**Background**

We supply a large maker of 1/10 scale radio-controlled cars and need a standard-size digital servo to steer them. The price is renegotiated every year. It is a cheap product, and cost weighs on every choice. It must leave room for savings, so bought parts should be available from more than one source.

**Goals**

- At 6 V: 0.6 N m (6 kg cm) at stall and 460 degrees a second running free.
- Hold a lasting pull of 1 kg on a 20 mm horn, and bear 30 N sideways at the horn.
- Turn 90 degrees each way, with less than 2 degrees of free play at the horn.
- Survive steering that stays blocked.
- Weigh no more than 50 g with its lead.

**Constraints**

- Volume: 200,000 a year.
- Mounting: four 4.4 mm holes, open to the ends, on 10 x 49 mm. The body hangs between two posts 42 mm apart, in a well 23 mm wide and 32 mm deep below the mounting face. The post at the output end has a 10 mm slot for the lead.
- Output: on the centreline, 9.9 mm from the middle of the hole pattern. The horn needs a 25-tooth spline, 5.9 mm across, from 13.5 to 17.5 mm above the mounting face, and takes a 2.6 mm self-tapping screw.
- Supply: 4.8 to 6 V from the receiver, 4.8 W while steering and never more than 2 A.
- Connection: standard three-way servo plug for 0.64 mm square pins at 2.54 mm pitch. The receiver is up to 180 mm away. A tug on the lead must not reach the electronics.
- Environment: outdoors, -20 to +60 C, with splashes from wet ground but no immersion.
- The car's steering arm is sprung and softens kerb blows.

The designer's answer:

**What the well leaves for a motor**

The mounting pattern, the spline and the posts fix most of the outside. I take a body of 20.2 x 40.5 mm, which leaves 18.0 mm between 1.1 mm walls. A round motor 16 mm across stands upright there and leaves about 1 mm a side for ribs. I choose an 18 mm long iron-cored brushed one. It stalls at 1.6 A on 6 V, so its resistance is 3.75 ohm. With 0.15 ohm of lead, bridge and current shunt, that becomes 6 / 3.9 = 1.54 A and 3.56 mN m. It then runs free at about 19,300 rpm.

The two ratings now close in on the ratio. If four greased meshes pass 68%, torque needs at least 0.6 / (0.00356 x 0.68) = 248 : 1. Speed allows at most 19,300 x 6 / 460 = 252 : 1. I aim for 250.

**Folding 250 : 1 into a 40 mm case**

Three meshes would need 6.3 : 1 each. With a 10-tooth pinion of module 0.6, the last wheel would be 38 mm across in a 20 mm case. Four meshes in a row, each on its own shaft, would spread the axes over about 38 mm before any wheel radius is added. So I fold the train. Motor and second gear share one line, first and third gears share another, and the output has its own. Centres of 9.0 and 11.1 mm put motor and output 20.1 mm apart.

The teeth are 9:51, 9:42, 8:28 and 10:27, which multiply to 249.9. Modules grow from 0.3 to 0.6 as the torque grows. The output wheel is 17.3 mm over its tips and has about 0.3 mm to each side wall, so it cannot grow.

The second gear has to turn directly above the motor pinion. A moulded bridge over the pinion carries its pin, the first gear reaches in through the bridge's side, and the second gear is hollowed to a bell that covers it.

At stall the last mesh carries 0.6 / 0.0081 = 74 N, or 82 N along the line of action. Steel gears would shrug that off, but the plastic set weighs about 3 g, and the same shapes in steel would add some 15 g and break the mass limit. I therefore alternate plastics, so that unlike ones mesh: brass pinion, nylon first gear, acetal second, glass-filled nylon third, acetal output. The third gear's pinion is the most loaded, at an estimated 67 MPa in the tooth root, still to be tested; if it breaks, its teeth and the output wheel's must be wider.

The middle pin sees 82 N near the middle of an 11.6 mm span. That is 82 x 11.6 / 4 = 238 N mm on a 1.5 mm pin, or about 720 MPa, and the second gear adds to it. The pins are hardened bearing steel.

**Holding the horn**

A 30 N side load acts 5.25 mm above the upper bearing, and the bearings are 8.8 mm apart. The upper one takes 30 x (8.8 + 5.25) / 8.8 = 48 N from the horn. Running the output gear straight on the case parts would save two bought parts, but loads like these would wear the plastic and the play would grow. I use two open 6 x 10 x 2.5 mm ball bearings. Outer rings are lightly pressed and inner rings slide on, so no pressing force passes through the balls.

For position I compare a magnetic sensor with a potentiometer. The sensor doesn't wear, but the main board lies well below the output and a second board would be needed. A potentiometer under the gear deck reaches the output with its own shaft. That shaft slides into a flatted socket, where four small ribs take out the play.

A lug on the output gear meets stops in the cover at 95 degrees, 5 beyond the travel. Lug and stop overlap by 1.8 x 2.7 mm. At stall that is 95 N, or 20 MPa.

**Three case parts, and how they are made**

A deep box with one lid needs a separate gear plate, which puts another fit between the shafts. I use three parts. The middle case carries motor, potentiometer and board below its deck and the gears above. The top cover holds the upper bearing, the pin ends and the mounting tabs. The bottom cover closes the bay. Four 1.7 x 33 mm screws from below hold all three together.

At this volume the case parts are injection moulded in PA6-GF30, with main walls of 1.1 to 2 mm and draft on the tall faces. The plastic gears are moulded too, each with all its teeth in one half of the mould, so that they stay concentric. The motor pinion is turned and hobbed, since its teeth are small and run fastest. The label is die cut and lies in a shallow recess.

A tall register, with 0.03 mm of play a side, locates the top cover, because that cover holds a bearing and both pins.

Against splashes, a 0.6 mm cord lies in each case joint. There is an O-ring at the shaft and one under each screw head. A rubber grommet closes the lead's notch, and its thick inner flange takes the pull.

**Board, lead and building order**

The board lies beside the motor, under the potentiometer, with its tall parts facing the bottom cover. It carries the controller, a regulator and an H-bridge. The lead is about 240 mm long. All wires are soldered to the board outside the case, and the potentiometer's have enough slack to fold in with the board.

The first gear is tilted in under the bridge, then both pins are pressed in. Motor and potentiometer follow from below. The output gear goes on from above while an anvil backs the potentiometer's shaft, then come the second and third gears and the top cover. The case is turned over for board, grommet, bottom cover and screws. Four screws open it for service, but the motor is glued in, so a burnt motor means a new servo.

**Against the brief**

- *Stall torque:* 0.00356 x 249.9 x 0.68 = 0.605 N m. To be tested; there is only 1% in hand, and a winding at 60 C costs some 13%, which leaves about 0.53 N m.
- *Speed:* 19,300 / 249.9 = 77 rpm, or 463 degrees a second. To be tested, with equally little reserve and the train's drag left out. If either rating falls short, the motor must be stronger, as no ratio helps both.
- *Lasting 1 kg on 20 mm:* 0.2 N m, about a third of stall, needs some 0.5 A and makes 0.5² x 3.9 = 1 W of heat. To be tested.
- *30 N sideways:* shaft bending is 30 x 5.25 / 20.7 = 8 MPa. The tabs see about 10 MPa at their roots, and the lower bearing's stub about 18 MPa if the servo stalls at the same time. Acetal yields at about 60 MPa and moist glass-filled nylon breaks near 100. Met for 30 N alone. Stall adds 600 / 29 = 21 MPa of shear at the spline's root; with acetal a third weaker at 60 C, the gear may need a stronger plastic, to be tested warm.
- *Travel:* the stops allow 95 degrees each way and the potentiometer 220 in all. Met by the mechanism; the position loop is still to be written and tested.
- *Free play:* the drawn backlash gives 0.42 + 0.15 + 0.04 = 0.6 degrees. With bore play and centre scatter I estimate 1.4. To be tested.
- *Blocked steering:* the controller is to cut the motor to 0.5 A after 2 s above 0.6 A. That program is still to be written and tested, and there is no fuse behind it. If it or the bridge fails, a blocked motor goes on turning up to 6 x 1.54 = 9 W into heat in a closed plastic case, which could burn someone or start a fire. Before release the supply must get a thermal cut-off at the motor, shown to open before the motor overheats with the stall program switched off. The model still lacks this cut-off, since its kind, trip point and place have to be worked out first. The 5 g rotor takes up about 2.2 J per kelvin, so 9 W heats it by some 4 K a second at first. The can follows more slowly, and a cut-off on it may open too late. One that also senses the current would act sooner, but the 1% of torque in hand leaves it only about 0.03 ohm. Either kind must stay closed through normal steering in 60 C air. Not met.
- *Mass:* 45 g by calculation, against 50. Met.
- *Well and posts:* 20.5 x 40.8 mm at the widest, 28.2 mm deep with the screw heads, and 7.8 mm across the grommet outside, against 23 x 42, 32 and 10 mm. Met.
- *Holes, spline and plug:* as given, with the spline 5.9 mm across at mid-height and a 2.2 mm pilot for the horn screw. Met.
- *Supply:* 1.54 A at stall, but about 1.8 A with the winding at -20 C. That stays within 2 A only if the motor's maker holds its resistance closely, which is to be agreed. A sudden reversal could draw nearly twice the stall current, so the controller must brake the motor first; to be tested. The 4.8 W allows 0.8 A, about half of stall torque while steering; to be tested.
- *Lead:* about 220 mm of it lies outside the case, against 180. Met. Its hold against a tug is to be tested.
- *Splashes and temperature:* to be tested.
- *Cost:* not costed. Bearings and the small screw are catalogue parts. The gear pins need their length within 0.05 mm, closer than standard pins hold. Second sources for them, the motor, the potentiometer, the case screws and the case seals are still to be confirmed.

Some weak spots stay open. Each shaft line must lie within a 0.06 mm circle, closer than general moulding holds, so the moulds must be trimmed and proved on first articles. With centres at their widest, the first mesh barely keeps one pair of teeth in contact. The far pin bears on only 0.75 mm of its socket in the cover. Both need a life test and, if they fail, closer centres and a longer pin in a deeper socket. There is no clutch, so a blow that gets past the sprung arm strips teeth; the buyer must say what torque still gets through, so that the teeth can be checked.

design.py (build123d, millimetres) builds the pieces and their assembly, and ends with product, the parts list, where each made piece names the folder of its shop programs. Its other words: bodies: what moves as one, the first standing still; joins: how the copies of a body hold; joints: a tree, each at 0 in the pose drawn; couples: gears, screws, belts and cables; cables: drawn only; order: each copy with the way it comes from, and how far; show: about six seconds of the product at work; yearly: how many are made in a year; spec: the ratings, loads, sizes and flows of such a product; turn: leaves its place by turning; drives: what moves each axis; tools: tool points with their payload; tolerances: datums, sizes and fits that matter, by piece. Part 1 of 2:

FILE: design.py
"""Standard-size 6 kg cm digital servo: three-part case, four spur meshes, potentiometer feedback."""

import math
from collections import namedtuple

from build123d import *


# Case. Heights count from the base of the bottom cover, which stands FOOT above the floor on the screw heads.
CASE_W, CASE_L, CORNER_R = 20.2, 40.5, 1.0
LOW_SEAM, TOP_SEAM, SHOULDER = 4.2, 26.2, 35.4
BEVEL, BASE_BEVEL, EDGE_R = 0.5, 0.3, 0.2
SEAM_STEP = 0.15  # the middle case stands proud of the bottom cover; its draft brings it flush with the top cover
PLINTH_H, PLINTH_W, PLINTH_L, PLINTH_SLOPE = 0.7, 19.2, 29.6, 20  # raised base between the screw heads
WALL, FLOOR = 1.1, 1.2
DRAFT, SHORT_DRAFT, SHUT_OFF = 0.5, 1.0, 3.0  # degrees on tall walls, short walls, and where the mould shuts on itself
LEAD_IN = 0.3

# Shaft lines along the case
OUTPUT_Y = 9.9
OUTPUT_CENTRES, MOTOR_CENTRES = 11.1, 9.0  # from the middle pin
MIDDLE_Y = OUTPUT_Y - OUTPUT_CENTRES
MOTOR_Y = MIDDLE_Y - MOTOR_CENTRES  # motor and far pin

# Top of the cover
PLATEAU, PLATEAU_W, PLATEAU_END, PLATEAU_R, PLATEAU_BLEND = 37.5, 18.0, -14.6, 9.9, 4.0
PAD, PAD_END, PAD_NOSE_Y, PAD_NOSE_R = 37.9, -2.2, -1.6, 1.9
BULGE, BULGE_Y, BULGE_R = 37.3, -10.6, 6.4
STEPS = [(13.2, 39.0), (11.2, 40.1)]  # diameter, height
LABEL_W, LABEL_L, LABEL_Y, LABEL_R, LABEL_T = 15.8, 10.6, -8.4, 0.6, 0.1
LABEL_RECESS, LABEL_MARGIN = 0.15, 0.1

# Mounting tabs: standard servo pattern, four holes on 49 x 10
TAB_Z, TAB_T, TAB_W, TAB_SPAN, TAB_R = 26.8, 2.5, 18.8, 54.6, 1.2
MOUNT_X, MOUNT_Y, MOUNT_D, MOUNT_SLOT = 10.0, 49.0, 4.4, 2.7
TAB_RIB_W, TAB_RIB_H, TAB_RIB_L = 1.2, 1.4, 6.2
TAB_BLEND = 0.3  # at the root, and at the lips of the slots

# Case joints: a tongue locates each joint, and a round cord lies in a rebate outside it.
# The upper tongue is a tall, close register, since the top cover carries a bearing and both pins.
SCREW_X, SCREW_Y = 14.6, 34.9
SCREW_HEAD_D, SCREW_HEAD_H = 4.5, 1.4
FOOT = SCREW_HEAD_H
SCREW_D, SCREW_L, SCREW_PITCH = 1.7, 33.0, 0.64
SCREW_HOLE, SCREW_WAIST_Z, SCREW_PILOT, COLUMN_R = 1.9, 24.5, 1.4, 1.9
REGISTER_H, REGISTER_T, REGISTER_PLAY, REGISTER_LEAD_IN = 1.8, 0.8, 0.03, 0.1
REGISTER_LOW, REGISTER_NOTCH = 0.6, 7.0  # its height and its notches where the output wheel passes over it
TONGUE_H, TONGUE_T, TONGUE_PLAY = 0.8, 0.7, 0.1
TONGUE_INSET = WALL + REGISTER_PLAY
CORD, GROOVE_W, GROOVE_H = 0.6, 0.7, 0.48  # squeezed 20%
SCREW_RING_BORE, SCREW_CORD, SCREW_GLAND_D, SCREW_GLAND_H = 1.8, 0.7, 3.4, 0.55  # squeezed 21%

# Gear train, 250 : 1. The shifts give the acetal teeth the thickness that the glass-filled third gear can spare.
# The fast meshes keep backlash for warmth and the scatter of their centres; the slow ones, which set the output's play, have a tenth of their module.
Teeth = namedtuple("Teeth", "count shift tip_d")
Mesh = namedtuple("Mesh", "module pressure_angle centres backlash pinion wheel")
MESH_1 = Mesh(0.3, 20, MOTOR_CENTRES, 0.06, Teeth(9, 0.45, 3.51), Teeth(51, -0.45, 15.63))  # motor to gear 1
MESH_2 = Mesh(0.35, 25, MOTOR_CENTRES, 0.05, Teeth(9, 0.4, 4.04), Teeth(42, -0.18, 15.4))  # gear 1 to gear 2
MESH_3 = Mesh(0.5, 25, MOTOR_CENTRES, 0.05, Teeth(8, 0.3, 5.2), Teeth(28, -0.3, 14.7))  # gear 2 to gear 3
MESH_4 = Mesh(0.6, 25, OUTPUT_CENTRES, 0.06, Teeth(10, -0.15, 7.14), Teeth(27, 0.15, 17.3))  # gear 3 to output
TIP_CLEARANCE = 0.25  # in modules
PIN_D, GEAR_BORE, PIN_SEAT, PIN_SOCKET = 1.5, 1.53, 1.485, 1.51  # pressed into the deck's seats, sliding in the cover's sockets
PIN_CHAMFER, PIN_END_ROOM = 0.15, 0.25
END_PLAY, THRUST_D = 0.1, 3.6  # play at each thrust face
DECK = 22.6
GEAR_1_Z, GEAR_1_WHEEL, GEAR_1_H = 23.0, 1.2, 3.9
GEAR_1_SWELL = 0.005  # the nylon wheel is moulded small by this share, and swells to size when it is conditioned before assembly
NEST_D, NEST_H, NEST_PLAY = 3.0, 0.5, 0.1  # the boss that centres gear 1 until its pin is in
GEAR_2_Z, GEAR_2_WHEEL, GEAR_2_BELL, GEAR_2_H = 24.6, 2.0, 7.4, 11.0
BELL_D, BELL_WALL = 9.2, 1.05
GEAR_3_Z = GEAR_1_Z + GEAR_1_H + END_PLAY
GEAR_3_PINION, GEAR_3_WHEEL, GEAR_3_RECESS = 5.3, 3.2, 0.9
GEAR_3_TOP = GEAR_3_Z + GEAR_3_PINION + GEAR_3_WHEEL - GEAR_3_RECESS
MIDDLE_PIN_Z, MIDDLE_PIN_L, FAR_PIN_Z, FAR_PIN_L = 20.9, 16.0, 26.9, 10.0
BRIDGE_R, BRIDGE_BORE, BRIDGE_ROOF, BRIDGE_TOP, BRIDGE_POST = 3.3, 4.4, 25.7, 27.1, 29.2
CENTRE_ZONE = 0.06  # each shaft line lies within a circle of this size
BORE_BAND = [-0.01, 0.02]  # on the bores of the gears
GEAR_1_ROOM, OUTPUT_ROOM = 8.1, 8.85  # radii kept free round the middle pin and the output

# Output gear on two open MR106 bearings: outer rings pressed, inner rings sliding
BEARING_BORE, BEARING_D, BEARING_W, INNER_RING_D, OUTER_RING_BORE, CAGE_W = 6.0, 10.0, 2.5, 7.2, 8.8, 1.4
SEAT_PLAY, JOURNAL_PLAY, BEARING_FLOAT, RELIEF = 0.06, 0.02, 0.2, 0.2
SEAT_PRESS, CRUSH_RING_W = 0.04, 1.2  # a light press on a seat's ring, which leaves the thin bearing its running play
SEAT_BAND = [-0.01, 0.09]  # on the bore of that ring
CRUSH, CRUSH_RIB_R, CRUSH_RIB_L = 0.1, 0.3, 1.3  # interference of the socket's crush ribs
OUTPUT_Z, OUTPUT_FACE, OUTPUT_HUB_D, UPPER_BEARING_Z = 27.0, 5.0, 6.8, 35.8
SPLINE_TEETH, SPLINE_D, SPLINE_ROOT, SPLINE_Z, SPLINE_TOP = 25, 5.9, 5.35, 40.3, 44.3  # 25T servo spline
SPLINE_TAPER = 0.012  # larger at its foot and smaller at its top by this share, for the draft
HORN_PILOT, HORN_DEPTH = 2.2, 9.0  # for a 2.6 horn screw
SHAFT_HOLE = 6.3
SHAFT_CORD, SHAFT_GLAND_D, SHAFT_GLAND_TOP = 1.0, 7.55, 39.5  # squeezed 20%
TRAVEL, OVERRUN = 90, 5  # degrees each way, and on to the stops
LUG_ANGLE, LUG_R, LUG_H = 30, 7.2, 3.3
STOP_ANGLE, STOP_R, STOP_GAP, BUTTRESS_ANGLE, BUTTRESS_R = 12, 5.4, 0.6, 27, 6.0

# Motor and pinion
MOTOR_Z, MOTOR_D, MOTOR_L, MOTOR_EDGE, MOTOR_SHAFT_D, MOTOR_SHAFT_L = 20.6, 16.0, 18.0, 0.5, 1.5, 4.1
MOTOR_BOSS_D, MOTOR_BOSS_H, MOTOR_BOSS_PLAY, MOTOR_PLAY = 4.7, 1.5, 0.02, 0.05
MOTOR_TAG_X, MOTOR_TAG_L, MOTOR_END_ROOM = 5.5, 1.8, 0.4
PINION_Z, PINION_H, PINION_BORE, PINION_LEAD_IN = 22.6, 2.0, 1.48, 0.1

# Potentiometer, on a seat under the deck
POT_Z, POT_W, POT_H, POT_PILOT_D, POT_PILOT_H, POT_PLAY, POT_SEAT_D = 15.6, 11.0, 4.5, 5.0, 2.0, 0.05, 7.4
POT_SHAFT_D, POT_FLATS, POT_KEY_Z, POT_TOP, POT_HEEL_D = 3.5, 2.0, 29.3, 33.3, 2.0
POT_EAR, POT_EAR_W, POT_EAR_T, POT_EAR_HOLE = 7.7, 4.2, 1.8, 2.2
POT_SCREW_D, POT_SCREW_L, POT_SCREW_HEAD_D, POT_SCREW_HEAD_H, POT_SCREW_PILOT = 2.0, 6.0, 3.8, 1.66, 1.7
POT_TAG_Y, POT_TAG_PITCH, POT_TAG_L = 6.0, 2.5, 2.0

# Board, between ledges of the middle case and posts of the bottom cover; its tall parts face the bottom cover
BOARD_Z, BOARD_W, BOARD_L, BOARD_T, BOARD_Y = 10.7, 17.4, 19.6, 1.0, 9.0
BOARD_NOTCH, BOARD_NOTCH_R, BOARD_PLAY = 3.5, 1.5, 0.2
LEDGE_X, LEDGE_YS, RIB = 7.6, (0.4, 13.8), 1.0
PARTITION_Y, PARTITION_T, PARTITION_Z = -1.7, 1.2, 9.0
HOLE_PITCH, WIRE_HOLE_D = 2.2, 0.8
LEAD_HOLE_Y, POT_HOLE_Y, MOTOR_HOLE_Y = 13.1, 0.5, 0.7
LEAD_HOLES = [(-k * HOLE_PITCH, LEAD_HOLE_Y) for k in (-1, 0, 1)]
POT_HOLES = [(k * HOLE_PITCH, POT_HOLE_Y) for k in (-1, 0, 1)]
MOTOR_HOLES = [(k * MOTOR_TAG_X, MOTOR_HOLE_Y) for k in (-1, 1)]

# Lead, grommet and JR plug
LEAD_D, LEAD_Z, MOTOR_WIRE_D, POT_WIRE_D = 1.4, 6.5, 0.9, 0.6
POT_WIRE_BOW = 5.0  # slack with which the wired board comes out of the case
NOTCH_W, NOTCH_H = 6.4, 4.0
GROMMET_FLANGE, GROMMET_LIP, GROMMET_NOSE = 0.9, 0.7, 3.0
ANCHOR_T, ANCHOR_LIP = 1.8, 1.2  # the grommet's inner flange, which takes the pull of the lead
GROMMET_SQUEEZE, GROMMET_BORE, GROMMET_SLIT = 0.4, 1.2, 0.5  # the neck's oversize, and the bores that grip the cores
GROMMET_Y, GROMMET_NECK = CASE_L / 2 + SEAM_STEP, WALL + SEAM_STEP
PLUG_L, PLUG_W, PLUG_T, PLUG_PITCH, PLUG_CAVITY = 14.4, 7.8, 2.6, 2.54, 1.8
LATCH_ROOT, LATCH_SLOT, LATCH_TIP, WINDOW_END, CAVITY_END = 5.2, 6.2, 8.4, 10.8, 13.6
PLUG_AT, PLUG_TURN = (4.7, -21.75, 17.8), (90, -3, -21)

UP = (Align.CENTER, Align.CENTER, Align.MIN)
DOWN = (Align.CENTER, Align.CENTER, Align.MAX)


def level(z, origin=0.0):
    """The horizontal plane at height z, in a piece whose origin lies at height origin."""
    return Plane.XY.offset(z - origin)


def screw_places():
    return GridLocations(SCREW_X, SCREW_Y, 2, 2)


def rim(inset):
    """The case's outline moved in by inset; its corners are concentric with the screws."""
    with BuildSketch() as outline:
        RectangleRounded(CASE_W - 2 * inset, CASE_L - 2 * inset, (CASE_W - SCREW_X) / 2 - inset)
    return outline.sketch


def corners(radius, reach=4.0):
    """Four patches that go round the screws at radius and run out through the corners."""
    with BuildSketch() as patches:
        with GridLocations(SCREW_X + reach, SCREW_Y + reach, 2, 2):
            RectangleRounded(reach + 2 * radius, reach + 2 * radius, radius)
    return patches.sketch


def room(inset, column_r=COLUMN_R):
    """The space between the walls and the four screw columns."""
    with BuildSketch() as space:
        Rectangle(CASE_W - 2 * inset, CASE_L - 2 * inset)
        add(corners(column_r), mode=Mode.SUBTRACT)
    return space.sketch


def drafted_room(inset, mouth, end, origin):
    """Two outlines to loft: the room at its mouth, and narrowed by the draft at its end."""
    lean = abs(end - mouth) * math.tan(math.radians(DRAFT))
    return [level(mouth, origin) * room(inset), level(end, origin) * room(inset + lean, COLUMN_R + lean)]


def sector(inner, outer, middle, angle):
    """Part of a ring about the origin."""
    with BuildSketch() as ring:
        Circle(outer)
        Circle(inner, mode=Mode.SUBTRACT)
        Polygon((0, 0), *[polar(2 * outer, math.radians(middle + side * angle / 2)) for side in (-1, 1)], align=None, mode=Mode.INTERSECT)
    return ring.sketch


def section(points):
    """A half section (radius, height), to be revolved about Z."""
    with BuildSketch(Plane.XZ) as half:
        Polygon(*points, align=None)
    return half.sketch


def crush_ring(shoulder):
    """The raised ring next to the shoulder of a bearing's seat, with its ramp."""
    crest, foot, end = (BEARING_D - SEAT_PRESS) / 2, BEARING_D / 2 + CRUSH, shoulder - CRUSH_RING_W
    return section([(foot, shoulder), (crest, shoulder), (crest, end), (foot, end - 2 * LEAD_IN)])


def polar(radius, angle):
    return radius * math.cos(angle), radius * math.sin(angle)


def involute_teeth(mesh, teeth, mate, first):
    """A spur gear's outline with full round roots; one tooth points to the angle first."""
    module, count, pressure = mesh.module, teeth.count, math.radians(mesh.pressure_angle)
    base_r = module * count / 2 * math.cos(pressure)
    tip_r, root_r = teeth.tip_d / 2, mesh.centres - mate.tip_d / 2 - TIP_CLEARANCE * module
    foot_r = max(base_r, root_r + module / 4)
    thickness = math.pi / 2 + 2 * teeth.shift * math.tan(pressure) - mesh.backlash / 2 / module
    involute = lambda angle: math.tan(angle) - angle
    half = lambda r: thickness / count + involute(pressure) - involute(math.acos(base_r / r))
    flank, step = [foot_r + (tip_r - foot_r) * share for share in (0, 0.12, 0.35, 0.65, 1)], 2 * math.pi / count
    points = [*[polar(r, -half(r)) for r in flank], (tip_r, 0), *[polar(r, half(r)) for r in reversed(flank)], polar(root_r, step / 2), polar(foot_r, step - half(foot_r))]
    with BuildLine() as tooth:
        for k in range(0, len(points) - 1, 2):
            ThreePointArc(*points[k:k + 3])
    with BuildSketch() as outline:
        make_face([edge.rotate(Axis.Z, first + k * 360 / count) for k in range(count) for edge in tooth.edges()])
    return outline.sketch


def pinion_teeth(mesh, toward):
    """The pinion of a mesh, with a tooth toward its wheel."""
    return involute_teeth(mesh, mesh.pinion, mesh.wheel, toward)


def wheel_teeth(mesh, toward):
    """The wheel of a mesh, with a gap toward its pinion."""
    return involute_teeth(mesh, mesh.wheel, mesh.pinion, toward + 180 / mesh.wheel.count)


def make_top_cover():
    """Gear cover with the mounting tabs. Origin: middle of the upper seam."""
    at = lambda z: level(z, TOP_SEAM)
    ceiling, high_ceiling = SHOULDER - FLOOR, PLATEAU - FLOOR
    with BuildPart() as cover:
        with BuildSketch():
            RectangleRounded(CASE_W, CASE_L, CORNER_R)
        extrude(amount=SHOULDER - TOP_SEAM, taper=DRAFT)
        chamfer(cover.edges().group_by(Axis.Z)[-1], BEVEL)

        # Plateau: round about the shaft, square at the label pad, with the bulge over gear 2
        with BuildSketch(at(SHOULDER - 2 * BEVEL)) as plateau:
            with Locations((0, OUTPUT_Y)):
                Circle(PLATEAU_R)
            with Locations((0, PLATEAU_END)):
                RectangleRounded(PLATEAU_W, OUTPUT_Y - PLATEAU_END, BEVEL, align=(Align.CENTER, Align.MIN))
            fillet([corner for corner in plateau.vertices() if 0 < corner.Y < OUTPUT_Y - 1], PLATEAU_BLEND)
        extrude(amount=PLATEAU - SHOULDER + 2 * BEVEL, taper=SHORT_DRAFT)
        fillet(cover.edges().group_by(Axis.Z)[-1], EDGE_R)
        with BuildSketch(at(SHOULDER - 2 * BEVEL)):
            with Locations((0, PLATEAU_END)):
                RectangleRounded(PLATEAU_W, PAD_END - PLATEAU_END, BEVEL, align=(Align.CENTER, Align.MIN))
            with Locations((0, PAD_NOSE_Y)):
                Circle(PAD_NOSE_R)
        extrude(amount=PAD - SHOULDER + 2 * BEVEL, taper=SHORT_DRAFT)
        fillet(cover.edges().group_by(Axis.Z)[-1], EDGE_R)
        with BuildSketch(at(SHOULDER)):
            with Locations((0, BULGE_Y)):
                Circle(BULGE_R)
        bulge = extrude(amount=BULGE - SHOULDER, taper=SHORT_DRAFT, mode=Mode.PRIVATE)
        add(bulge.fillet(EDGE_R, bulge.edges().group_by(Axis.Z)[-1]))
        with BuildSketch(at(PAD)):
            with Locations((0, LABEL_Y)):
                RectangleRounded(LABEL_W + 2 * LABEL_MARGIN, LABEL_L + 2 * LABEL_MARGIN, LABEL_R + LABEL_MARGIN)
        extrude(amount=-LABEL_RECESS, mode=Mode.SUBTRACT)
        for diameter, height in STEPS:
            with BuildSketch(at(PLATEAU)):
                with Locations((0, OUTPUT_Y)):
                    Circle(diameter / 2)
            extrude(amount=height - PLATEAU, taper=SHORT_DRAFT)
            fillet(cover.edges().group_by(Axis.Z)[-1], EDGE_R)

        # Tabs with keyhole slots, a sloping rib and a blend at the root
        with BuildSketch(at(TAB_Z)):
            RectangleRounded(TAB_W, TAB_SPAN, TAB_R)
        extrude(amount=TAB_T, taper=SHORT_DRAFT)
        with BuildSketch(at(TAB_Z)):
            with GridLocations(MOUNT_X, MOUNT_Y, 2, 2):
                Circle(MOUNT_D / 2)
            with GridLocations(MOUNT_X, TAB_SPAN, 2, 2):
                Rectangle(MOUNT_SLOT, TAB_SPAN - MOUNT_Y)
        extrude(amount=TAB_T, mode=Mode.SUBTRACT)
        upright = cover.edges(Select.LAST).filter_by(lambda edge: edge.bounding_box().size.Z > TAB_T / 2)
        fillet(upright.filter_by(lambda edge: abs(edge.center().Y) > (MOUNT_Y + MOUNT_SLOT) / 2), TAB_BLEND)
        tab_top, root = TAB_Z + TAB_T - TOP_SEAM, CASE_L / 2 - 0.2
        with BuildSketch(Plane.YZ):
            Polygon((root, tab_top), (CASE_L / 2 + TAB_RIB_L, tab_top), (root, tab_top + TAB_RIB_H), align=None)
            mirror(about=Plane.YZ)
        extrude(amount=TAB_RIB_W / 2, both=True)
        with BuildSketch(Plane.YZ):
            with Locations((root, tab_top)):
                Rectangle(1.4 * TAB_BLEND, TAB_BLEND, align=(Align.MIN, Align.MIN))
            with Locations((root + 1.4 * TAB_BLEND, tab_top + TAB_BLEND + 0.02)):
                Circle(TAB_BLEND, mode=Mode.SUBTRACT)
            mirror(about=Plane.YZ)
        extrude(amount=CASE_W / 2 - CORNER_R, both=True)

        # Gear room, with the rebates for register and seal
        loft(drafted_room(WALL, TOP_SEAM + REGISTER_H, ceiling, TOP_SEAM), ruled=True, mode=Mode.SUBTRACT)
        extrude(rim(WALL), REGISTER_H, mode=Mode.SUBTRACT)
        extrude(rim(TONGUE_INSET - GROOVE_W), GROOVE_H, mode=Mode.SUBTRACT)
        chamfer(cover.faces().filter_by(Plane.XY).group_by(Axis.Z)[1][0].inner_wires()[0].edges(), REGISTER_LEAD_IN)
        with BuildSketch(at(ceiling) * Pos(0, OUTPUT_Y)):
            Circle(OUTPUT_ROOM)
        extrude(amount=TOP_SEAM + REGISTER_H - ceiling, taper=-DRAFT, mode=Mode.SUBTRACT)
        with BuildSketch(at(ceiling)):
            with Locations((0, PLATEAU_END + FLOOR)):
                RectangleRounded(PLATEAU_W - 2 * FLOOR, OUTPUT_Y - PLATEAU_END - FLOOR, BEVEL, align=(Align.CENTER, Align.MIN))
            with Locations((0, OUTPUT_Y)):
                Circle(PLATEAU_R - FLOOR)
        extrude(amount=high_ceiling - ceiling, mode=Mode.SUBTRACT)
        with Locations(at(ceiling) * Pos(0, BULGE_Y)):
            Cylinder(BULGE_R - FLOOR, BULGE - FLOOR - ceiling, align=UP, mode=Mode.SUBTRACT)

        # Two stops for the lug of the output gear, each with a buttress behind its face
        stop_face = TRAVEL + OVERRUN + LUG_ANGLE / 2
        for inner, outer, angle in ((STOP_R, PLATEAU_R - 0.1, STOP_ANGLE), (BUTTRESS_R, BUTTRESS_R + FLOOR, BUTTRESS_ANGLE)):
            with BuildSketch(at(high_ceiling) * Pos(0, OUTPUT_Y)):
                add(sector(inner, outer, 90 + stop_face + angle / 2, angle))
                mirror(about=Plane.YZ)
            extrude(amount=high_ceiling - OUTPUT_Z - OUTPUT_FACE - STOP_GAP, dir=(0, 0, -1))

        # Bearing seat, gland for the shaft ring, and the shaft's hole
        mouth, floor = UPPER_BEARING_Z + END_PLAY - TOP_SEAM, UPPER_BEARING_Z + BEARING_W - TOP_SEAM
        seat_r, top = (BEARING_D + SEAT_PLAY) / 2, STEPS[-1][1] - TOP_SEAM
        with Locations(at(high_ceiling) * Pos(0, OUTPUT_Y)):
            Cylinder(seat_r + FLOOR, high_ceiling - TOP_SEAM - mouth, align=DOWN)
        seat = section([(0, mouth), (seat_r + LEAD_IN, mouth), (seat_r, mouth + LEAD_IN), (seat_r, floor), (OUTER_RING_BORE / 2, floor),
                        (SHAFT_GLAND_D / 2 + RELIEF, floor + RELIEF / 2), (SHAFT_GLAND_D / 2, floor + RELIEF * 1.5), (SHAFT_GLAND_D / 2, SHAFT_GLAND_TOP - TOP_SEAM),
                        (SHAFT_HOLE / 2, SHAFT_GLAND_TOP - TOP_SEAM), (SHAFT_HOLE / 2, top), (0, top)])
        revolve(Pos(0, OUTPUT_Y) * seat, Axis((0, OUTPUT_Y, 0), (0, 0, 1)), mode=Mode.SUBTRACT)
        revolve(Pos(0, OUTPUT_Y) * crush_ring(floor), Axis((0, OUTPUT_Y, 0), (0, 0, 1)))

        # Sockets for the gear pins
        for y, gear_top, pin_top in ((MIDDLE_Y, GEAR_3_TOP, MIDDLE_PIN_Z + MIDDLE_PIN_L), (MOTOR_Y, GEAR_2_Z + GEAR_2_H, FAR_PIN_Z + FAR_PIN_L)):
            face = gear_top + END_PLAY
            with Locations(at(face) * Pos(0, y)):
                Cylinder(THRUST_D / 2, high_ceiling - face, align=UP)
                Cylinder(PIN_SOCKET / 2, pin_top + PIN_END_ROOM - face, align=UP, mode=Mode.SUBTRACT)
                Cone(PIN_SOCKET / 2 + LEAD_IN, PIN_SOCKET / 2, LEAD_IN, align=UP, mode=Mode.SUBTRACT)

        # Pilot holes for the case screws, coring their columns to the ceiling
        with Locations(at(TOP_SEAM + REGISTER_H)), screw_places():
            Cylinder(SCREW_PILOT / 2, ceiling - TOP_SEAM - REGISTER_H, align=UP, mode=Mode.SUBTRACT)
            Cone(SCREW_HOLE / 2, SCREW_PILOT / 2, LEAD_IN, align=UP, mode=Mode.SUBTRACT)
    return cover.part


def bridge_section():
    """The bridge over the motor pinion, which carries the far pin. Heights from the lower seam."""
    lean = math.tan(math.radians(SHUT_OFF)) * (BRIDGE_TOP - DECK)
    outline = [(0, DECK), (BRIDGE_R, DECK), (BRIDGE_R - lean, BRIDGE_TOP), (THRUST_D / 2, BRIDGE_TOP), (THRUST_D / 2, BRIDGE_POST), (0, BRIDGE_POST)]
    return section([(r, z - LOW_SEAM) for r, z in outline])


def bridge_window():
    """Where gear 1 reaches under the bridge, in plan."""
    with BuildSketch() as window:
        with Locations((0, MOTOR_Y)):
            Circle(BRIDGE_R + 0.2)
        with Locations((0, MIDDLE_Y)):
            Circle(GEAR_1_ROOM, mode=Mode.INTERSECT)
    return window.sketch


def lead_notch():
    """Where the grommet sits in the end wall, in plan."""
    with BuildSketch() as notch:
        with Locations((0, CASE_L / 2 - WALL / 2)):
            Rectangle(NOTCH_W, 2 * WALL)
    return notch.sketch


def make_middle_case():
    """Origin: middle of the lower seam."""
    at = lambda z: level(z, LOW_SEAM)
    round_about = lambda y, points: (Pos(0, y) * section([(r, z - LOW_SEAM) for r, z in points]), Axis((0, y, 0), (0, 0, 1)))
    under = DECK - FLOOR
    with BuildPart() as case:
        with BuildSketch():
            RectangleRounded(CASE_W + 2 * SEAM_STEP, CASE_L + 2 * SEAM_STEP, CORNER_R + SEAM_STEP)
        extrude(amount=TOP_SEAM - LOW_SEAM, taper=DRAFT)
        extrude(at(TOP_SEAM) * rim(TONGUE_INSET), REGISTER_H)
        chamfer(case.edges().group_by(Axis.Z)[-1], LEAD_IN)

        # Gear well above the deck, with the register cut down at the corners and under the output wheel; bay, tongue rebate and seal rebate below it
        loft(drafted_room(TONGUE_INSET + REGISTER_T, TOP_SEAM + REGISTER_H, DECK, LOW_SEAM), ruled=True, mode=Mode.SUBTRACT)
        extrude(at(TOP_SEAM + TONGUE_H) * corners(COLUMN_R + 0.1), REGISTER_H, mode=Mode.SUBTRACT)
        with BuildSketch(at(TOP_SEAM + REGISTER_LOW) * Pos(0, OUTPUT_Y)):
            Circle(OUTPUT_ROOM)
            Rectangle(CASE_W, REGISTER_NOTCH)
            Rectangle(REGISTER_NOTCH, CASE_W)
        extrude(amount=REGISTER_H, mode=Mode.SUBTRACT)
        loft(drafted_room(WALL, LOW_SEAM + TONGUE_H, under, LOW_SEAM), ruled=True, mode=Mode.SUBTRACT)
        extrude(rim(TONGUE_INSET - TONGUE_PLAY), TONGUE_H, mode=Mode.SUBTRACT)
        extrude(rim(TONGUE_INSET - GROOVE_W), GROOVE_H, mode=Mode.SUBTRACT)

        # Motor pocket: partition, three ribs, a seat for the motor's face, and the foot of the middle pin's seat
        inside_w, inside_l = CASE_W - 2 * WALL + 0.6, CASE_L - 2 * WALL + 0.6
        with BuildSketch(at(under)):
            with Locations((0, PARTITION_Y)):
                Rectangle(inside_w, PARTITION_T + 0.2)
            with Locations((0, MOTOR_Y)):
                Rectangle(inside_w, PARTITION_T)
            with Locations((0, -inside_l / 2)):
                Rectangle(PARTITION_T, 2 * PARTITION_T, align=(Align.CENTER, Align.MIN))
        extrude(amount=PARTITION_Z - under, taper=DRAFT)
        with Locations(at(under) * Pos(0, MOTOR_Y)):
            Cylinder(MOTOR_BOSS_D / 2 + 2, under - MOTOR_Z, align=DOWN)
        with Locations(at(under) * Pos(0, MIDDLE_Y)):
            Cylinder(THRUST_D / 2, under - MIDDLE_PIN_Z + RIB, align=DOWN)
        pocket_r, corner = MOTOR_D / 2 + MOTOR_PLAY, MOTOR_EDGE - MOTOR_PLAY
        mouth_r = pocket_r + (MOTOR_Z - corner - PARTITION_Z) * math.tan(math.radians(DRAFT))
        pocket = [(0, MOTOR_Z), (pocket_r - corner, MOTOR_Z), (pocket_r, MOTOR_Z - corner), (mouth_r, PARTITION_Z), (0, PARTITION_Z)]
        revolve(*round_about(MOTOR_Y, pocket), mode=Mode.SUBTRACT)

        # Bridge with its side window, and the bore that centres the motor
        revolve(Pos(0, MOTOR_Y) * bridge_section(), Axis((0, MOTOR_Y, 0), (0, 0, 1)))
        boss_r = (MOTOR_BOSS_D + MOTOR_BOSS_PLAY) / 2
        bore = [(0, MOTOR_Z), (boss_r + LEAD_IN, MOTOR_Z), (boss_r, MOTOR_Z + LEAD_IN), (boss_r, MOTOR_Z + MOTOR_BOSS_H + 0.1), (BRIDGE_BORE / 2, DECK), (BRIDGE_BORE / 2 - 0.1, BRIDGE_ROOF), (0, BRIDGE_ROOF)]
        revolve(*round_about(MOTOR_Y, bore), mode=Mode.SUBTRACT)
        extrude(at(MOTOR_Z) * bridge_window(), BRIDGE_ROOF - MOTOR_Z, taper=DRAFT, mode=Mode.SUBTRACT)

        # Seats of the gear pins; gear 1 nests on the boss of the middle one
        nest_top = GEAR_1_Z + NEST_H - END_PLAY
        with Locations(at(DECK) * Pos(0, MIDDLE_Y)):
            Cylinder(NEST_D / 2, nest_top - DECK, align=UP)
        for y, face, floor in ((MIDDLE_Y, nest_top, MIDDLE_PIN_Z), (MOTOR_Y, BRIDGE_POST, FAR_PIN_Z)):
            with Locations(at(face) * Pos(0, y)):
                Cylinder(PIN_SEAT / 2, face - floor, align=DOWN, mode=Mode.SUBTRACT)
                Cone(PIN_SEAT / 2, PIN_SEAT / 2 + PIN_CHAMFER, PIN_CHAMFER, align=DOWN, mode=Mode.SUBTRACT)

        # Output boss: shoulder and journal for the lower bearing, braced to the side walls
        with BuildSketch(at(DECK)):
            with Locations((0, OUTPUT_Y)):
                Circle(INNER_RING_D / 2)
            with Locations((0, MIDDLE_Y)):
                Circle(GEAR_1_ROOM - 0.05, mode=Mode.SUBTRACT)
        extrude(amount=OUTPUT_Z - DECK, taper=DRAFT)
        with BuildSketch(at(DECK)):
            with Locations((0, OUTPUT_Y)):
                Rectangle(inside_w, RIB)
        extrude(amount=FLOOR, taper=SHORT_DRAFT)
        with Locations(at(OUTPUT_Z) * Pos(0, OUTPUT_Y)):
            Cylinder((BEARING_BORE - JOURNAL_PLAY) / 2, BEARING_W - END_PLAY, align=UP)
        chamfer(case.edges().group_by(Axis.Z)[-1], LEAD_IN)

        # Potentiometer: a seat with a bore for its pilot, two ribs that key its body, and a boss for its screw
        seat, pilot_r, bore_r = POT_Z + POT_H, (POT_PILOT_D + POT_PLAY) / 2, POT_SHAFT_D / 2 + 0.15
        with Locations(at(under) * Pos(0, OUTPUT_Y)):
            Cylinder(POT_SEAT_D / 2, under - seat, align=DOWN)
        bore = [(0, seat), (pilot_r + LEAD_IN, seat), (pilot_r, seat + LEAD_IN), (pilot_r, seat + POT_PILOT_H + 0.1), (bore_r + 0.1, DECK + 0.1), (bore_r, OUTPUT_Z + BEARING_W), (0, OUTPUT_Z + BEARING_W)]
        revolve(*round_about(OUTPUT_Y, bore), mode=Mode.SUBTRACT)
        with BuildSketch(at(under) * Pos(0, OUTPUT_Y)):
            with GridLocations(POT_W + RIB + 0.1, 0, 2, 1):
                Rectangle(RIB, POT_W / 2)
        extrude(amount=seat - POT_H / 2 - under, taper=SHORT_DRAFT)
        with BuildSketch(at(under) * Pos(0, OUTPUT_Y - POT_EAR)):
            Circle(POT_SCREW_D)
        extrude(amount=POT_Z + POT_EAR_T - under, taper=SHORT_DRAFT)
        with Locations(at(POT_Z + POT_EAR_T) * Pos(0, OUTPUT_Y - POT_EAR)):
            Cylinder(POT_SCREW_PILOT / 2, POT_SCREW_L - POT_EAR_T + 0.5, align=UP, mode=Mode.SUBTRACT)

        # Ledges for the board
        with BuildSketch(at(under)):
            with Locations(*[(0, y) for y in LEDGE_YS]), GridLocations(inside_w / 2 + LEDGE_X, 0, 2, 1):
                Rectangle(inside_w / 2 - LEDGE_X, RIB + 0.1)
        extrude(amount=BOARD_Z + BOARD_T - under, taper=DRAFT)

        # Notch for the grommet, and the screw holes
        extrude(lead_notch(), NOTCH_H, taper=SHUT_OFF, mode=Mode.SUBTRACT)
        for end in (LOW_SEAM, TOP_SEAM + TONGUE_H):
            with BuildSketch(at(SCREW_WAIST_Z)):
                with screw_places():
                    Circle(SCREW_HOLE / 2)
            extrude(amount=end - SCREW_WAIST_Z, taper=-DRAFT, mode=Mode.SUBTRACT)
    return case.part


def make_bottom_cover():
    """Shallow tray with a plinth between the screw heads. Origin: middle of the face that the heads bear on."""
    inner, sump = TONGUE_INSET + TONGUE_T, FLOOR - PLINTH_H
    with BuildPart() as cover:
        with BuildSketch(level(LOW_SEAM)):
            RectangleRounded(CASE_W, CASE_L, CORNER_R)
        extrude(amount=-LOW_SEAM, taper=SHORT_DRAFT)
        chamfer(cover.edges().group_by(Axis.Z)[0], BASE_BEVEL)
        with BuildSketch():
            RectangleRounded(PLINTH_W, PLINTH_L, BEVEL)
        extrude(amount=-PLINTH_H, taper=PLINTH_SLOPE)

        # Tongue and tray; the floor follows the plinth
        extrude(level(LOW_SEAM) * rim(TONGUE_INSET), TONGUE_H)
        chamfer(cover.edges().group_by(Axis.Z)[-1], 0.15)
        extrude(level(FLOOR) * room(inner), LOW_SEAM + TONGUE_H - FLOOR, mode=Mode.SUBTRACT)
        with BuildSketch(level(FLOOR)):
            Rectangle(CASE_W - 2 * inner, PLINTH_L - 2 * FLOOR)
        extrude(amount=-PLINTH_H, taper=PLINTH_SLOPE, mode=Mode.SUBTRACT)

        # Posts that keep the board on its ledges, and two pads behind the motor
        with BuildSketch(level(sump)):
            with Locations(*[(0, y) for y in LEDGE_YS]), GridLocations(2 * LEDGE_X + 0.4, 0, 2, 1):
                Rectangle(1.6, RIB + 0.2)
        extrude(amount=BOARD_Z - BOARD_PLAY - sump, taper=DRAFT)
        with BuildSketch(level(sump) * Pos(0, MOTOR_Y)):
            with GridLocations(0, MOTOR_D - 2, 1, 2):
                Rectangle(RIB, 3)
        extrude(amount=MOTOR_Z - MOTOR_L - MOTOR_END_ROOM - sump, taper=SHORT_DRAFT)

        # Screw holes, counterbored for the rings under the heads
        with screw_places():
            Cylinder(SCREW_HOLE / 2, LOW_SEAM + TONGUE_H, align=UP, mode=Mode.SUBTRACT)
            Cylinder(SCREW_GLAND_D / 2, SCREW_GLAND_H, align=UP, mode=Mode.SUBTRACT)
    return cover.part


def make_motor_pinion():
    with BuildPart() as pinion:
        extrude(pinion_teeth(MESH_1, 0), PINION_H)
        Cylinder(PINION_BORE / 2, PINION_H, align=UP, mode=Mode.SUBTRACT)
        Cone(PINION_BORE / 2 + PINION_LEAD_IN, PINION_BORE / 2, PINION_LEAD_IN, align=UP, mode=Mode.SUBTRACT)
    return pinion.part


def make_gear_1():
    """Thin wheel with its pinion on top; the recess below nests on the deck's boss, and the pin enters from above. Origin: underside."""
    nest_r, bore_r = NEST_D / 2 + NEST_PLAY, GEAR_BORE / 2
    with BuildPart() as gear:
        extrude(wheel_teeth(MESH_1, -90).scale(1 - GEAR_1_SWELL), GEAR_1_WHEEL)
        with BuildSketch(level(GEAR_1_WHEEL)):
            Circle(6.6)
            Circle(2.4, mode=Mode.SUBTRACT)
        extrude(amount=-0.2, mode=Mode.SUBTRACT)
        extrude(level(GEAR_1_WHEEL) * pinion_teeth(MESH_2, -90), GEAR_1_H - GEAR_1_WHEEL)
        bore = [(0, 0), (nest_r + LEAD_IN, 0), (nest_r, LEAD_IN), (nest_r, NEST_H), (bore_r, NEST_H),
                (bore_r, GEAR_1_H - LEAD_IN), (bore_r + PIN_CHAMFER, GEAR_1_H), (0, GEAR_1_H)]
        revolve(section(bore), Axis.Z, mode=Mode.SUBTRACT)
    return gear.part


def make_gear_2():
    """Wheel, a bell that covers the bridge, and the pinion on top. Origin: underside."""
    hub, ceiling, bell_bore = BRIDGE_POST + END_PLAY - GEAR_2_Z, GEAR_2_BELL - FLOOR, BELL_D / 2 - BELL_WALL
    with BuildPart() as gear:
        extrude(wheel_teeth(MESH_2, 90), GEAR_2_WHEEL)
        with BuildSketch(level(GEAR_2_WHEEL)):
            Circle(BELL_D / 2)
        extrude(amount=GEAR_2_BELL - GEAR_2_WHEEL, taper=SHORT_DRAFT)
        fillet(gear.edges().group_by(Axis.Z)[-1], 0.8)
        extrude(level(GEAR_2_BELL) * pinion_teeth(MESH_3, 90), GEAR_2_H - GEAR_2_BELL)
        hollow = [(0, 0), (bell_bore, 0), (bell_bore - 0.1, ceiling - 0.3), (bell_bore - 0.4, ceiling), (THRUST_D / 2 + 0.1, ceiling), (THRUST_D / 2, hub),
                  (GEAR_BORE / 2 + LEAD_IN, hub), (GEAR_BORE / 2, hub + LEAD_IN), (GEAR_BORE / 2, GEAR_2_H), (0, GEAR_2_H)]
        revolve(section(hollow), Axis.Z, mode=Mode.SUBTRACT)
    return gear.part


def make_gear_3():
    """Long pinion under a wheel with a recessed web. Origin: end of the pinion."""
    top = GEAR_3_PINION + GEAR_3_WHEEL
    with BuildPart() as gear:
        extrude(pinion_teeth(MESH_4, 90), GEAR_3_PINION)
        extrude(level(GEAR_3_PINION) * wheel_teeth(MESH_3, -90), GEAR_3_WHEEL)
        recess = [(0, top - GEAR_3_RECESS), (THRUST_D / 2, top - GEAR_3_RECESS), (THRUST_D / 2 + 0.2, top - GEAR_3_RECESS - 0.2), (4.8, top - GEAR_3_RECESS - 0.2), (5.0, top), (0, top)]
        revolve(section(recess), Axis.Z, mode=Mode.SUBTRACT)
        Cylinder(GEAR_BORE / 2, top, align=UP, mode=Mode.SUBTRACT)
        Cone(GEAR_BORE / 2 + LEAD_IN, GEAR_BORE / 2, LEAD_IN, align=UP, mode=Mode.SUBTRACT)
    return gear.part


def spline_outline(size):
    """The 25 serrations, scaled by size for the draft."""
    step = 2 * math.pi / SPLINE_TEETH
    tooth = [(SPLINE_ROOT / 2, -0.42), (SPLINE_D / 2, -0.1), (SPLINE_D / 2, 0.1), (SPLINE_ROOT / 2, 0.42)]
    with BuildSketch() as outline:
        Polygon(*[polar(size * r, math.pi / 2 + (k + share) * step) for k in range(SPLINE_TEETH) for r, share in tooth], align=None)
    return outline.sketch


def make_output_gear():
    """Origin: underside."""
    at = lambda z: level(z, OUTPUT_Z)
    shoulder, collar, top = (z - OUTPUT_Z for z in (UPPER_BEARING_Z - BEARING_FLOAT, SPLINE_Z, SPLINE_TOP))
    journal_r, seat_r = (BEARING_BORE - JOURNAL_PLAY) / 2, (BEARING_D + SEAT_PLAY) / 2
    with BuildPart() as gear:
        loft([at(SPLINE_Z) * spline_outline(1 + SPLINE_TAPER), at(SPLINE_TOP) * spline_outline(1 - SPLINE_TAPER)], ruled=True)
        revolve(section([(SPLINE_D / 2 + 0.1, top - 0.4), (SPLINE_D / 2 + 0.1, top), (SPLINE_D / 2 - 0.3, top)]), Axis.Z, mode=Mode.SUBTRACT)
        extrude(wheel_teeth(MESH_4, -90), OUTPUT_FACE)
        shaft = [(0, OUTPUT_FACE), (OUTPUT_HUB_D / 2 + 0.1, OUTPUT_FACE), (OUTPUT_HUB_D / 2, shoulder), (journal_r, shoulder), (journal_r, collar), (0, collar)]
        revolve(section(shaft), Axis.Z)
        extrude(level(OUTPUT_FACE) * sector(journal_r, LUG_R, 90, LUG_ANGLE), LUG_H, taper=DRAFT)

        # Seat of the lower bearing
        seat = [(0, 0), (seat_r + LEAD_IN, 0), (seat_r, LEAD_IN), (seat_r, BEARING_W), (OUTER_RING_BORE / 2, BEARING_W), (OUTER_RING_BORE / 2 - RELIEF, BEARING_W + RELIEF), (0, BEARING_W + RELIEF)]
        revolve(section(seat), Axis.Z, mode=Mode.SUBTRACT)
        revolve(crush_ring(BEARING_W), Axis.Z)

        # Socket for the potentiometer's flats: it slides on, and four short ribs at its end take out the play
        mouth, ribs, end = BEARING_W + RELIEF, POT_TOP - CRUSH_RIB_L - OUTPUT_Z, POT_TOP + 0.6 - OUTPUT_Z
        with BuildSketch(level(mouth)):
            Circle(POT_SHAFT_D / 2 + 0.1)
            Rectangle(POT_FLATS + CRUSH, 2 * POT_SHAFT_D, mode=Mode.INTERSECT)
        extrude(amount=end - mouth, mode=Mode.SUBTRACT)
        chamfer(gear.edges(Select.LAST).group_by(Axis.Z)[0], LEAD_IN)
        with Locations(level(ribs)), GridLocations(POT_FLATS - CRUSH + 2 * CRUSH_RIB_R, POT_SHAFT_D / 2, 2, 2):
            Cylinder(CRUSH_RIB_R, end - ribs, align=UP)
            Cone(CRUSH_RIB_R / 2, CRUSH_RIB_R, 2 * LEAD_IN, align=DOWN)

        # Hole for the horn screw
        with Locations(at(SPLINE_TOP)):
            Cone(HORN_PILOT / 2 - 0.1, HORN_PILOT / 2, HORN_DEPTH, align=DOWN, mode=Mode.SUBTRACT)
            Cone(HORN_PILOT / 2 - 0.1, HORN_PILOT / 2 + LEAD_IN, LEAD_IN + 0.1, align=DOWN, mode=Mode.SUBTRACT)
    return gear.part


def lead_way():
    """The grommet's hole, which follows the three bonded cores."""
    with BuildSketch() as way:
        with GridLocations(LEAD_D, 0, 3, 1):
            Circle(GROMMET_BORE / 2)
        Rectangle(2 * LEAD_D, GROMMET_SLIT)
    return way.sketch


def make_grommet():
    """Grooved rubber block round the lead, which runs along Y. Origin: on the lead, in the outer face of the wall."""
    seam, top, back = LOW_SEAM - LEAD_Z, LOW_SEAM + NOTCH_H - LEAD_Z, -GROMMET_NECK - ANCHOR_T
    across = lambda y: Plane.XZ.offset(-y)
    from_below = (Align.CENTER, Align.MIN, Align.MIN)
    with BuildPart() as grommet:
        with BuildSketch(across(-GROMMET_NECK)):
            with Locations((0, seam)):
                Trapezoid(NOTCH_W + GROMMET_SQUEEZE, NOTCH_H + GROMMET_SQUEEZE, 90 - SHUT_OFF, align=from_below[:2])
        extrude(amount=-GROMMET_NECK)
        for y, thickness, lip, bottom in ((back, ANCHOR_T, ANCHOR_LIP, seam + TONGUE_H - ANCHOR_LIP), (0, GROMMET_FLANGE, GROMMET_LIP, seam)):
            with BuildSketch(across(y)):
                with Locations((0, bottom)):
                    RectangleRounded(NOTCH_W + 2 * lip, top + lip - bottom, 0.5, align=from_below[:2])
            extrude(amount=-thickness)
        with BuildSketch(across(GROMMET_FLANGE)):
            RectangleRounded(NOTCH_W + 0.4, NOTCH_H, 1.2)
        extrude(amount=-GROMMET_NOSE, taper=8)
        extrude(across(back) * lead_way(), back - GROMMET_FLANGE - GROMMET_NOSE, mode=Mode.SUBTRACT)

        # The inner flange hooks behind the bottom cover's tongue, and the lower case seal runs through under the neck
        hook = TONGUE_INSET + TONGUE_T - WALL
        with Locations((0, -GROMMET_NECK - hook, seam + TONGUE_H - ANCHOR_LIP)):
            Box(2 * NOTCH_W, hook, ANCHOR_LIP, align=from_below, mode=Mode.SUBTRACT)
        with Locations((0, -GROMMET_NECK, seam)):
            Box(2 * NOTCH_W, WALL - TONGUE_INSET + GROOVE_W, GROOVE_H, align=from_below, mode=Mode.SUBTRACT)
    return grommet.part


def make_label():
    with BuildPart() as label:
        with BuildSketch():
            RectangleRounded(LABEL_W, LABEL_L, LABEL_R)
        extrude(amount=LABEL_T)
    return label.part


def make_board():
    """The bare board; its corners are cut away for two screw columns. Origin: middle of the underside."""
    with BuildPart() as board:
        with BuildSketch():
            Rectangle(BOARD_W, BOARD_L)
            with Locations((0, BOARD_L / 2)), GridLocations(BOARD_W, 0, 2, 1):
                RectangleRounded(2 * BOARD_NOTCH, 2 * BOARD_NOTCH, BOARD_NOTCH_R, mode=Mode.SUBTRACT)
            with Locations(*[(x, y - BOARD_Y) for x, y in LEAD_HOLES + POT_HOLES + MOTOR_HOLES]):
                Circle(WIRE_HOLE_D / 2, mode=Mode.SUBTRACT)
        extrude(amount=BOARD_T)
    return board.part


# Bought parts

def make_motor_stator():
    """Can, magnets, end bell and tags. Origin: mounting face."""
    r, shaft_r, back = MOTOR_D / 2, MOTOR_SHAFT_D / 2 + 0.02, -MOTOR_L
    can = [(shaft_r, MOTOR_BOSS_H), (MOTOR_BOSS_D / 2 - 0.2, MOTOR_BOSS_H), (MOTOR_BOSS_D / 2, MOTOR_BOSS_H - 0.2), (MOTOR_BOSS_D / 2, 0), (r - MOTOR_EDGE, 0), (r, -MOTOR_EDGE), (r, back),
           (2.5, back), (2.5, back - 0.7), (0, back - 0.7), (0, back + 0.2), (shaft_r, back + 0.2), (shaft_r, back + 1.6), (r - 0.7, back + 1.6), (r - 0.7, -12.5),
           (5.5, -12.5), (5.5, -2), (r - 0.7, -2), (r - 0.7, -0.8), (shaft_r, -0.8)]
    with BuildPart() as stator:
        revolve(section(can), Axis.Z)
        with PolarLocations(5, 2, 90):
            Cylinder(0.8, 0.8, align=DOWN, mode=Mode.SUBTRACT)
        with Locations((0, 0, back)), GridLocations(2 * MOTOR_TAG_X, 0, 2, 1):
            Box(1.5, 0.3, MOTOR_TAG_L, align=DOWN)
    return stator.part


def make_motor_rotor():
    """Shaft, wound armature and commutator. Origin: the motor's mounting face."""
    r, back = MOTOR_SHAFT_D / 2, 0.3 - MOTOR_L
    armature = [(0, MOTOR_SHAFT_L), (r - 0.15, MOTOR_SHAFT_L), (r, MOTOR_SHAFT_L - 0.15), (r, -0.9), (1.5, -0.9), (1.5, -1.6), (4.4, -1.6), (4.4, -3), (5.25, -3), (5.25, -11.5),
                (4.4, -11.5), (4.4, -13), (1.5, -13), (1.5, back + 1.4), (r, back + 1.4), (r, back), (0, back)]
    with BuildPart() as rotor:
        revolve(section(armature), Axis.Z)
    return rotor.part


def make_potentiometer_body():
    """Square body with pilot, mounting ear and three tags. Origin: underside, on the shaft."""
    with BuildPart() as body:
        with BuildSketch():
            RectangleRounded(POT_W, POT_W, 1)
        extrude(amount=POT_H)
        with BuildSketch():
            with Locations((0, -POT_EAR / 2)):
                SlotCenterToCenter(POT_EAR, POT_EAR_W, rotation=90)
            with Locations((0, -POT_EAR)):
                Circle(POT_EAR_HOLE / 2, mode=Mode.SUBTRACT)
        extrude(amount=POT_EAR_T)
        with Locations(level(POT_H)):
            Cylinder(POT_PILOT_D / 2, POT_PILOT_H, align=UP)
        with Locations((0, POT_TAG_Y, 1)), GridLocations(POT_TAG_PITCH, 0, 3, 1):
            Box(1, 0.3, POT_TAG_L + 1, align=DOWN)
            Box(1, 2 * (POT_TAG_Y - POT_W / 2) + 0.3, 0.3, align=(Align.CENTER, Align.MAX, Align.MAX))
        heel_r, shaft_r, top = POT_HEEL_D / 2 + 0.02, POT_SHAFT_D / 2 + 0.02, POT_H + POT_PILOT_H
        revolve(section([(0, 0), (heel_r, 0), (heel_r, 1), (4.2, 1), (4.2, 2.5), (shaft_r, 2.5), (shaft_r, top), (0, top)]), Axis.Z, mode=Mode.SUBTRACT)
    return body.part


def make_potentiometer_shaft():
    """Wiper disc and flatted shaft, whose heel shows at the back for an anvil. Origin: underside of the body."""
    r, top = POT_SHAFT_D / 2, POT_TOP - POT_Z
    with BuildPart() as shaft:
        revolve(section([(0, 0), (POT_HEEL_D / 2, 0), (POT_HEEL_D / 2, 1.05), (4, 1.05), (4, 2.45), (r, 2.45), (r, top), (0, top)]), Axis.Z)
        with Locations(level(POT_KEY_Z, POT_Z)), GridLocations(POT_FLATS + r, 0, 2, 1):
            Box(r, 2 * POT_SHAFT_D, POT_TOP - POT_KEY_Z, align=UP, mode=Mode.SUBTRACT)
        chamfer(shaft.edges().group_by(Axis.Z)[-1], LEAD_IN)
    return shaft.part


def make_bearing_inner_ring():
    with BuildPart() as ring:
        Cylinder(INNER_RING_D / 2, BEARING_W, align=UP)
        Cylinder(BEARING_BORE / 2, BEARING_W, align=UP, mode=Mode.SUBTRACT)
    return ring.part


def make_bearing_outer_ring():
    """Open, with its balls and cage as one band."""
    race, bore, r, side = INNER_RING_D / 2 + 0.03, OUTER_RING_BORE / 2, BEARING_D / 2, (BEARING_W - CAGE_W) / 2
    with BuildPart() as ring:
        revolve(section([(bore, 0), (r, 0), (r, BEARING_W), (bore, BEARING_W), (bore, side + CAGE_W), (race, side + CAGE_W), (race, side), (bore, side)]), Axis.Z)
    return ring.part


def make_pin(length):
    with BuildPart() as pin:
        Cylinder(PIN_D / 2, length, align=UP)
        chamfer(pin.edges().filter_by(GeomType.CIRCLE), PIN_CHAMFER)
    return pin.part

def make_screw(diameter, length, head_d, head_h):
    """Tapping screw with a round-edged head and a cross recess."""
    r, head_r, edge = diameter / 2, head_d / 2, 0.6
    with BuildPart() as screw:
        with BuildSketch(Plane.XZ):
            with BuildLine():
                Polyline((head_r - edge, head_h), (0, head_h), (0, -length), (0.2 * r, -length), (r, 0.8 * diameter - length), (r, 0), (head_r, 0), (head_r, head_h - 0.7))
                RadiusArc((head_r, head_h - 0.7), (head_r - edge, head_h), -0.8)
            make_face()
        revolve(axis=Axis.Z)
        with BuildSketch(level(head_h)):
            Rectangle(2.0, 0.5)
            Rectangle(0.5, 2.0)
        extrude(amount=-1.0, taper=8, mode=Mode.SUBTRACT)
    return screw.part


def make_o_ring(bore, cord):
    with BuildPart() as ring:
        Torus((bore + cord) / 2, cord / 2)
    return ring.part


def make_case_seal():
    """An O-ring as it lies stretched round a tongue."""
    path = rim(TONGUE_INSET - CORD / 2).wire()
    with BuildPart() as seal:
        with BuildSketch(Plane(path @ 0, z_dir=path % 0)):
            Circle(CORD / 2)
        sweep(path=path)
    return seal.part


def make_plug_housing():
    """Three cavities along X, each with a latch and a window in the +Z face. Origin: middle of the cable end."""
    face = PLUG_T / 2
    ways = lambda: GridLocations(0, PLUG_PITCH, 1, 3)
    from_x = (Align.MIN, Align.CENTER, Align.CENTER)
    with BuildPart() as housing:
        Box(PLUG_L, PLUG_W, PLUG_T, align=from_x)
        chamfer(housing.edges().filter_by(Axis.X).group_by(Axis.Z)[0], 0.4)
        with ways():
            Box(CAVITY_END, PLUG_CAVITY, PLUG_CAVITY, align=from_x, mode=Mode.SUBTRACT)
        with BuildSketch(Plane.YZ.offset(PLUG_L)):
            with GridLocations(PLUG_PITCH, 0, 3, 1):
                Rectangle(PLUG_CAVITY, PLUG_CAVITY)
        extrude(amount=CAVITY_END - PLUG_L, taper=28, mode=Mode.SUBTRACT)
        with Locations((LATCH_ROOT, 0, face)):
            Box(WINDOW_END - LATCH_ROOT, PLUG_W, 0.1, align=(Align.MIN, Align.CENTER, Align.MAX), mode=Mode.SUBTRACT)
        with Locations((LATCH_TIP, 0, face)):
            Box(WINDOW_END - LATCH_TIP, PLUG_W, face - PLUG_CAVITY / 2 + 0.1, align=(Align.MIN, Align.CENTER, Align.MAX), mode=Mode.SUBTRACT)
        with BuildSketch(level(face)):
            with Locations((LATCH_SLOT, 0)), ways():
                Rectangle(WINDOW_END - LATCH_SLOT, PLUG_CAVITY + 0.2, align=(Align.MIN, Align.CENTER))
                Rectangle(LATCH_TIP - LATCH_SLOT, PLUG_CAVITY - 0.6, align=(Align.MIN, Align.CENTER), mode=Mode.SUBTRACT)
        extrude(amount=PLUG_CAVITY / 2 - face - 0.2, mode=Mode.SUBTRACT)
        with Locations((LATCH_TIP, 0, PLUG_CAVITY / 2)), ways():
            Box(0.8, PLUG_CAVITY - 0.6, 0.4, align=(Align.MAX, Align.CENTER, Align.MAX))
    return housing.part


def make_plug_contact():
    """Crimp socket for a 0.64 square pin. Origin: as the housing's, in its cavity."""
    size, from_x = PLUG_CAVITY - 0.1, (Align.MIN, Align.CENTER, Align.CENTER)
    with BuildPart() as contact:
        with Locations((LATCH_TIP + 0.05, 0, 0)):
            Box(CAVITY_END - LATCH_TIP - 0.05, size - 0.2, size, align=from_x)
            Box(CAVITY_END - LATCH_TIP, 0.64, 0.64, align=from_x, mode=Mode.SUBTRACT)
        with Locations((LATCH_TIP + 0.05, 0, size / 2)):
            Box(CAVITY_END - LATCH_TIP, 0.15, 0.3, align=(Align.MIN, Align.CENTER, Align.MAX), mode=Mode.SUBTRACT)
        with Locations((0.8, 0, -size / 2)):
            Box(LATCH_TIP, 1.0, 0.2, align=(Align.MIN, Align.CENTER, Align.MIN))
        with BuildSketch(Plane.YZ.offset(0.8)):
            Rectangle(size, size)
            Circle(LEAD_D / 2, mode=Mode.SUBTRACT)
        extrude(amount=1.5)
        with Locations((3.2, 0, -0.25)):
            Box(2.2, 1.3, size - 0.5, align=from_x)
    return contact.part


# Places in the product

def place(x, y, z, turn=(0, 0, 0)):
    return Location((x, y, FOOT + z), turn)


OVER = (180, 0, 0)
SCREWS = [(x * SCREW_X / 2, y * SCREW_Y / 2) for x in (-1, 1) for y in (-1, 1)]
PLUG = place(*PLUG_AT, PLUG_TURN)

if __name__ == "__main__":
    inner_ring, outer_ring, case_seal = make_bearing_inner_ring(), make_bearing_outer_ring(), make_case_seal()
    case_screw, screw_ring = make_screw(SCREW_D, SCREW_L, SCREW_HEAD_D, SCREW_HEAD_H), make_o_ring(SCREW_RING_BORE, SCREW_CORD)
    pot_screw, contact = make_screw(POT_SCREW_D, POT_SCREW_L, POT_SCREW_HEAD_D, POT_SCREW_HEAD_H), make_plug_contact()
    assembly = Compound(children=[
        place(0, 0, LOW_SEAM) * make_middle_case(),  # Middle case-1
        place(0, 0, TOP_SEAM) * make_top_cover(),  # Top cover-1
        place(0, 0, 0) * make_bottom_cover(),  # Bottom cover-1
        place(0, LABEL_Y, PAD - LABEL_RECESS) * make_label(),  # Label-1
        place(0, MOTOR_Y, MOTOR_Z) * make_motor_stator(),  # Motor stator-1
        place(0, MOTOR_Y, MOTOR_Z) * make_motor_rotor(),  # Motor rotor-1
        place(0, MOTOR_Y, PINION_Z, (0, 0, 90)) * make_motor_pinion(),  # Motor pinion-1
        place(0, MIDDLE_Y, GEAR_1_Z) * make_gear_1(),  # First gear-1
        place(0, MOTOR_Y, GEAR_2_Z) * make_gear_2(),  # Second gear-1
        place(0, MIDDLE_Y, GEAR_3_Z) * make_gear_3(),  # Third gear-1
        place(0, OUTPUT_Y, OUTPUT_Z) * make_output_gear(),  # Output gear-1
        place(0, MIDDLE_Y, MIDDLE_PIN_Z) * make_pin(MIDDLE_PIN_L),  # Middle gear pin-1
        place(0, MOTOR_Y, FAR_PIN_Z) * make_pin(FAR_PIN_L),  # Far gear pin-1
        *[place(0, OUTPUT_Y, z) * inner_ring for z in (OUTPUT_Z, UPPER_BEARING_Z)],  # Bearing inner ring
        *[place(0, OUTPUT_Y, z) * outer_ring for z in (OUTPUT_Z, UPPER_BEARING_Z)],  # Bearing outer ring
        place(0, OUTPUT_Y, SHAFT_GLAND_TOP - SHAFT_CORD / 2) * make_o_ring(BEARING_BORE, SHAFT_CORD),  # Shaft ring-1
        place(0, OUTPUT_Y, POT_Z) * make_potentiometer_body(),  # Potentiometer body-1
        place(0, OUTPUT_Y, POT_Z) * make_potentiometer_shaft(),  # Potentiometer shaft-1
        place(0, OUTPUT_Y - POT_EAR, POT_Z, OVER) * pot_screw,  # Potentiometer screw-1
        place(0, BOARD_Y, BOARD_Z) * make_board(),  # Control board-1
        place(0, GROMMET_Y, LEAD_Z) * make_grommet(),  # Grommet-1
        *[place(0, 0, z + GROOVE_H / 2) * case_seal for z in (LOW_SEAM, TOP_SEAM)],  # Case seal
        *[place(x, y, 0, OVER) * case_screw for x, y in SCREWS],  # Case screw
        *[place(x, y, SCREW_GLAND_H / 2) * screw_ring for x, y in SCREWS],  # Screw ring
        PLUG * make_plug_housing(),  # Plug housing-1
        *[PLUG * Pos(0, k * PLUG_PITCH, 0) * contact for k in (-1, 0, 1)],  # Plug contact
    ])


# Cables

def point(x, y, z, way):
    return ["case", [x, y, FOOT + z], list(way)]


# The lead as it is wrapped for packing: place of the red core, and the way from it to the orange one
UPRIGHT = (0, 0, 1)
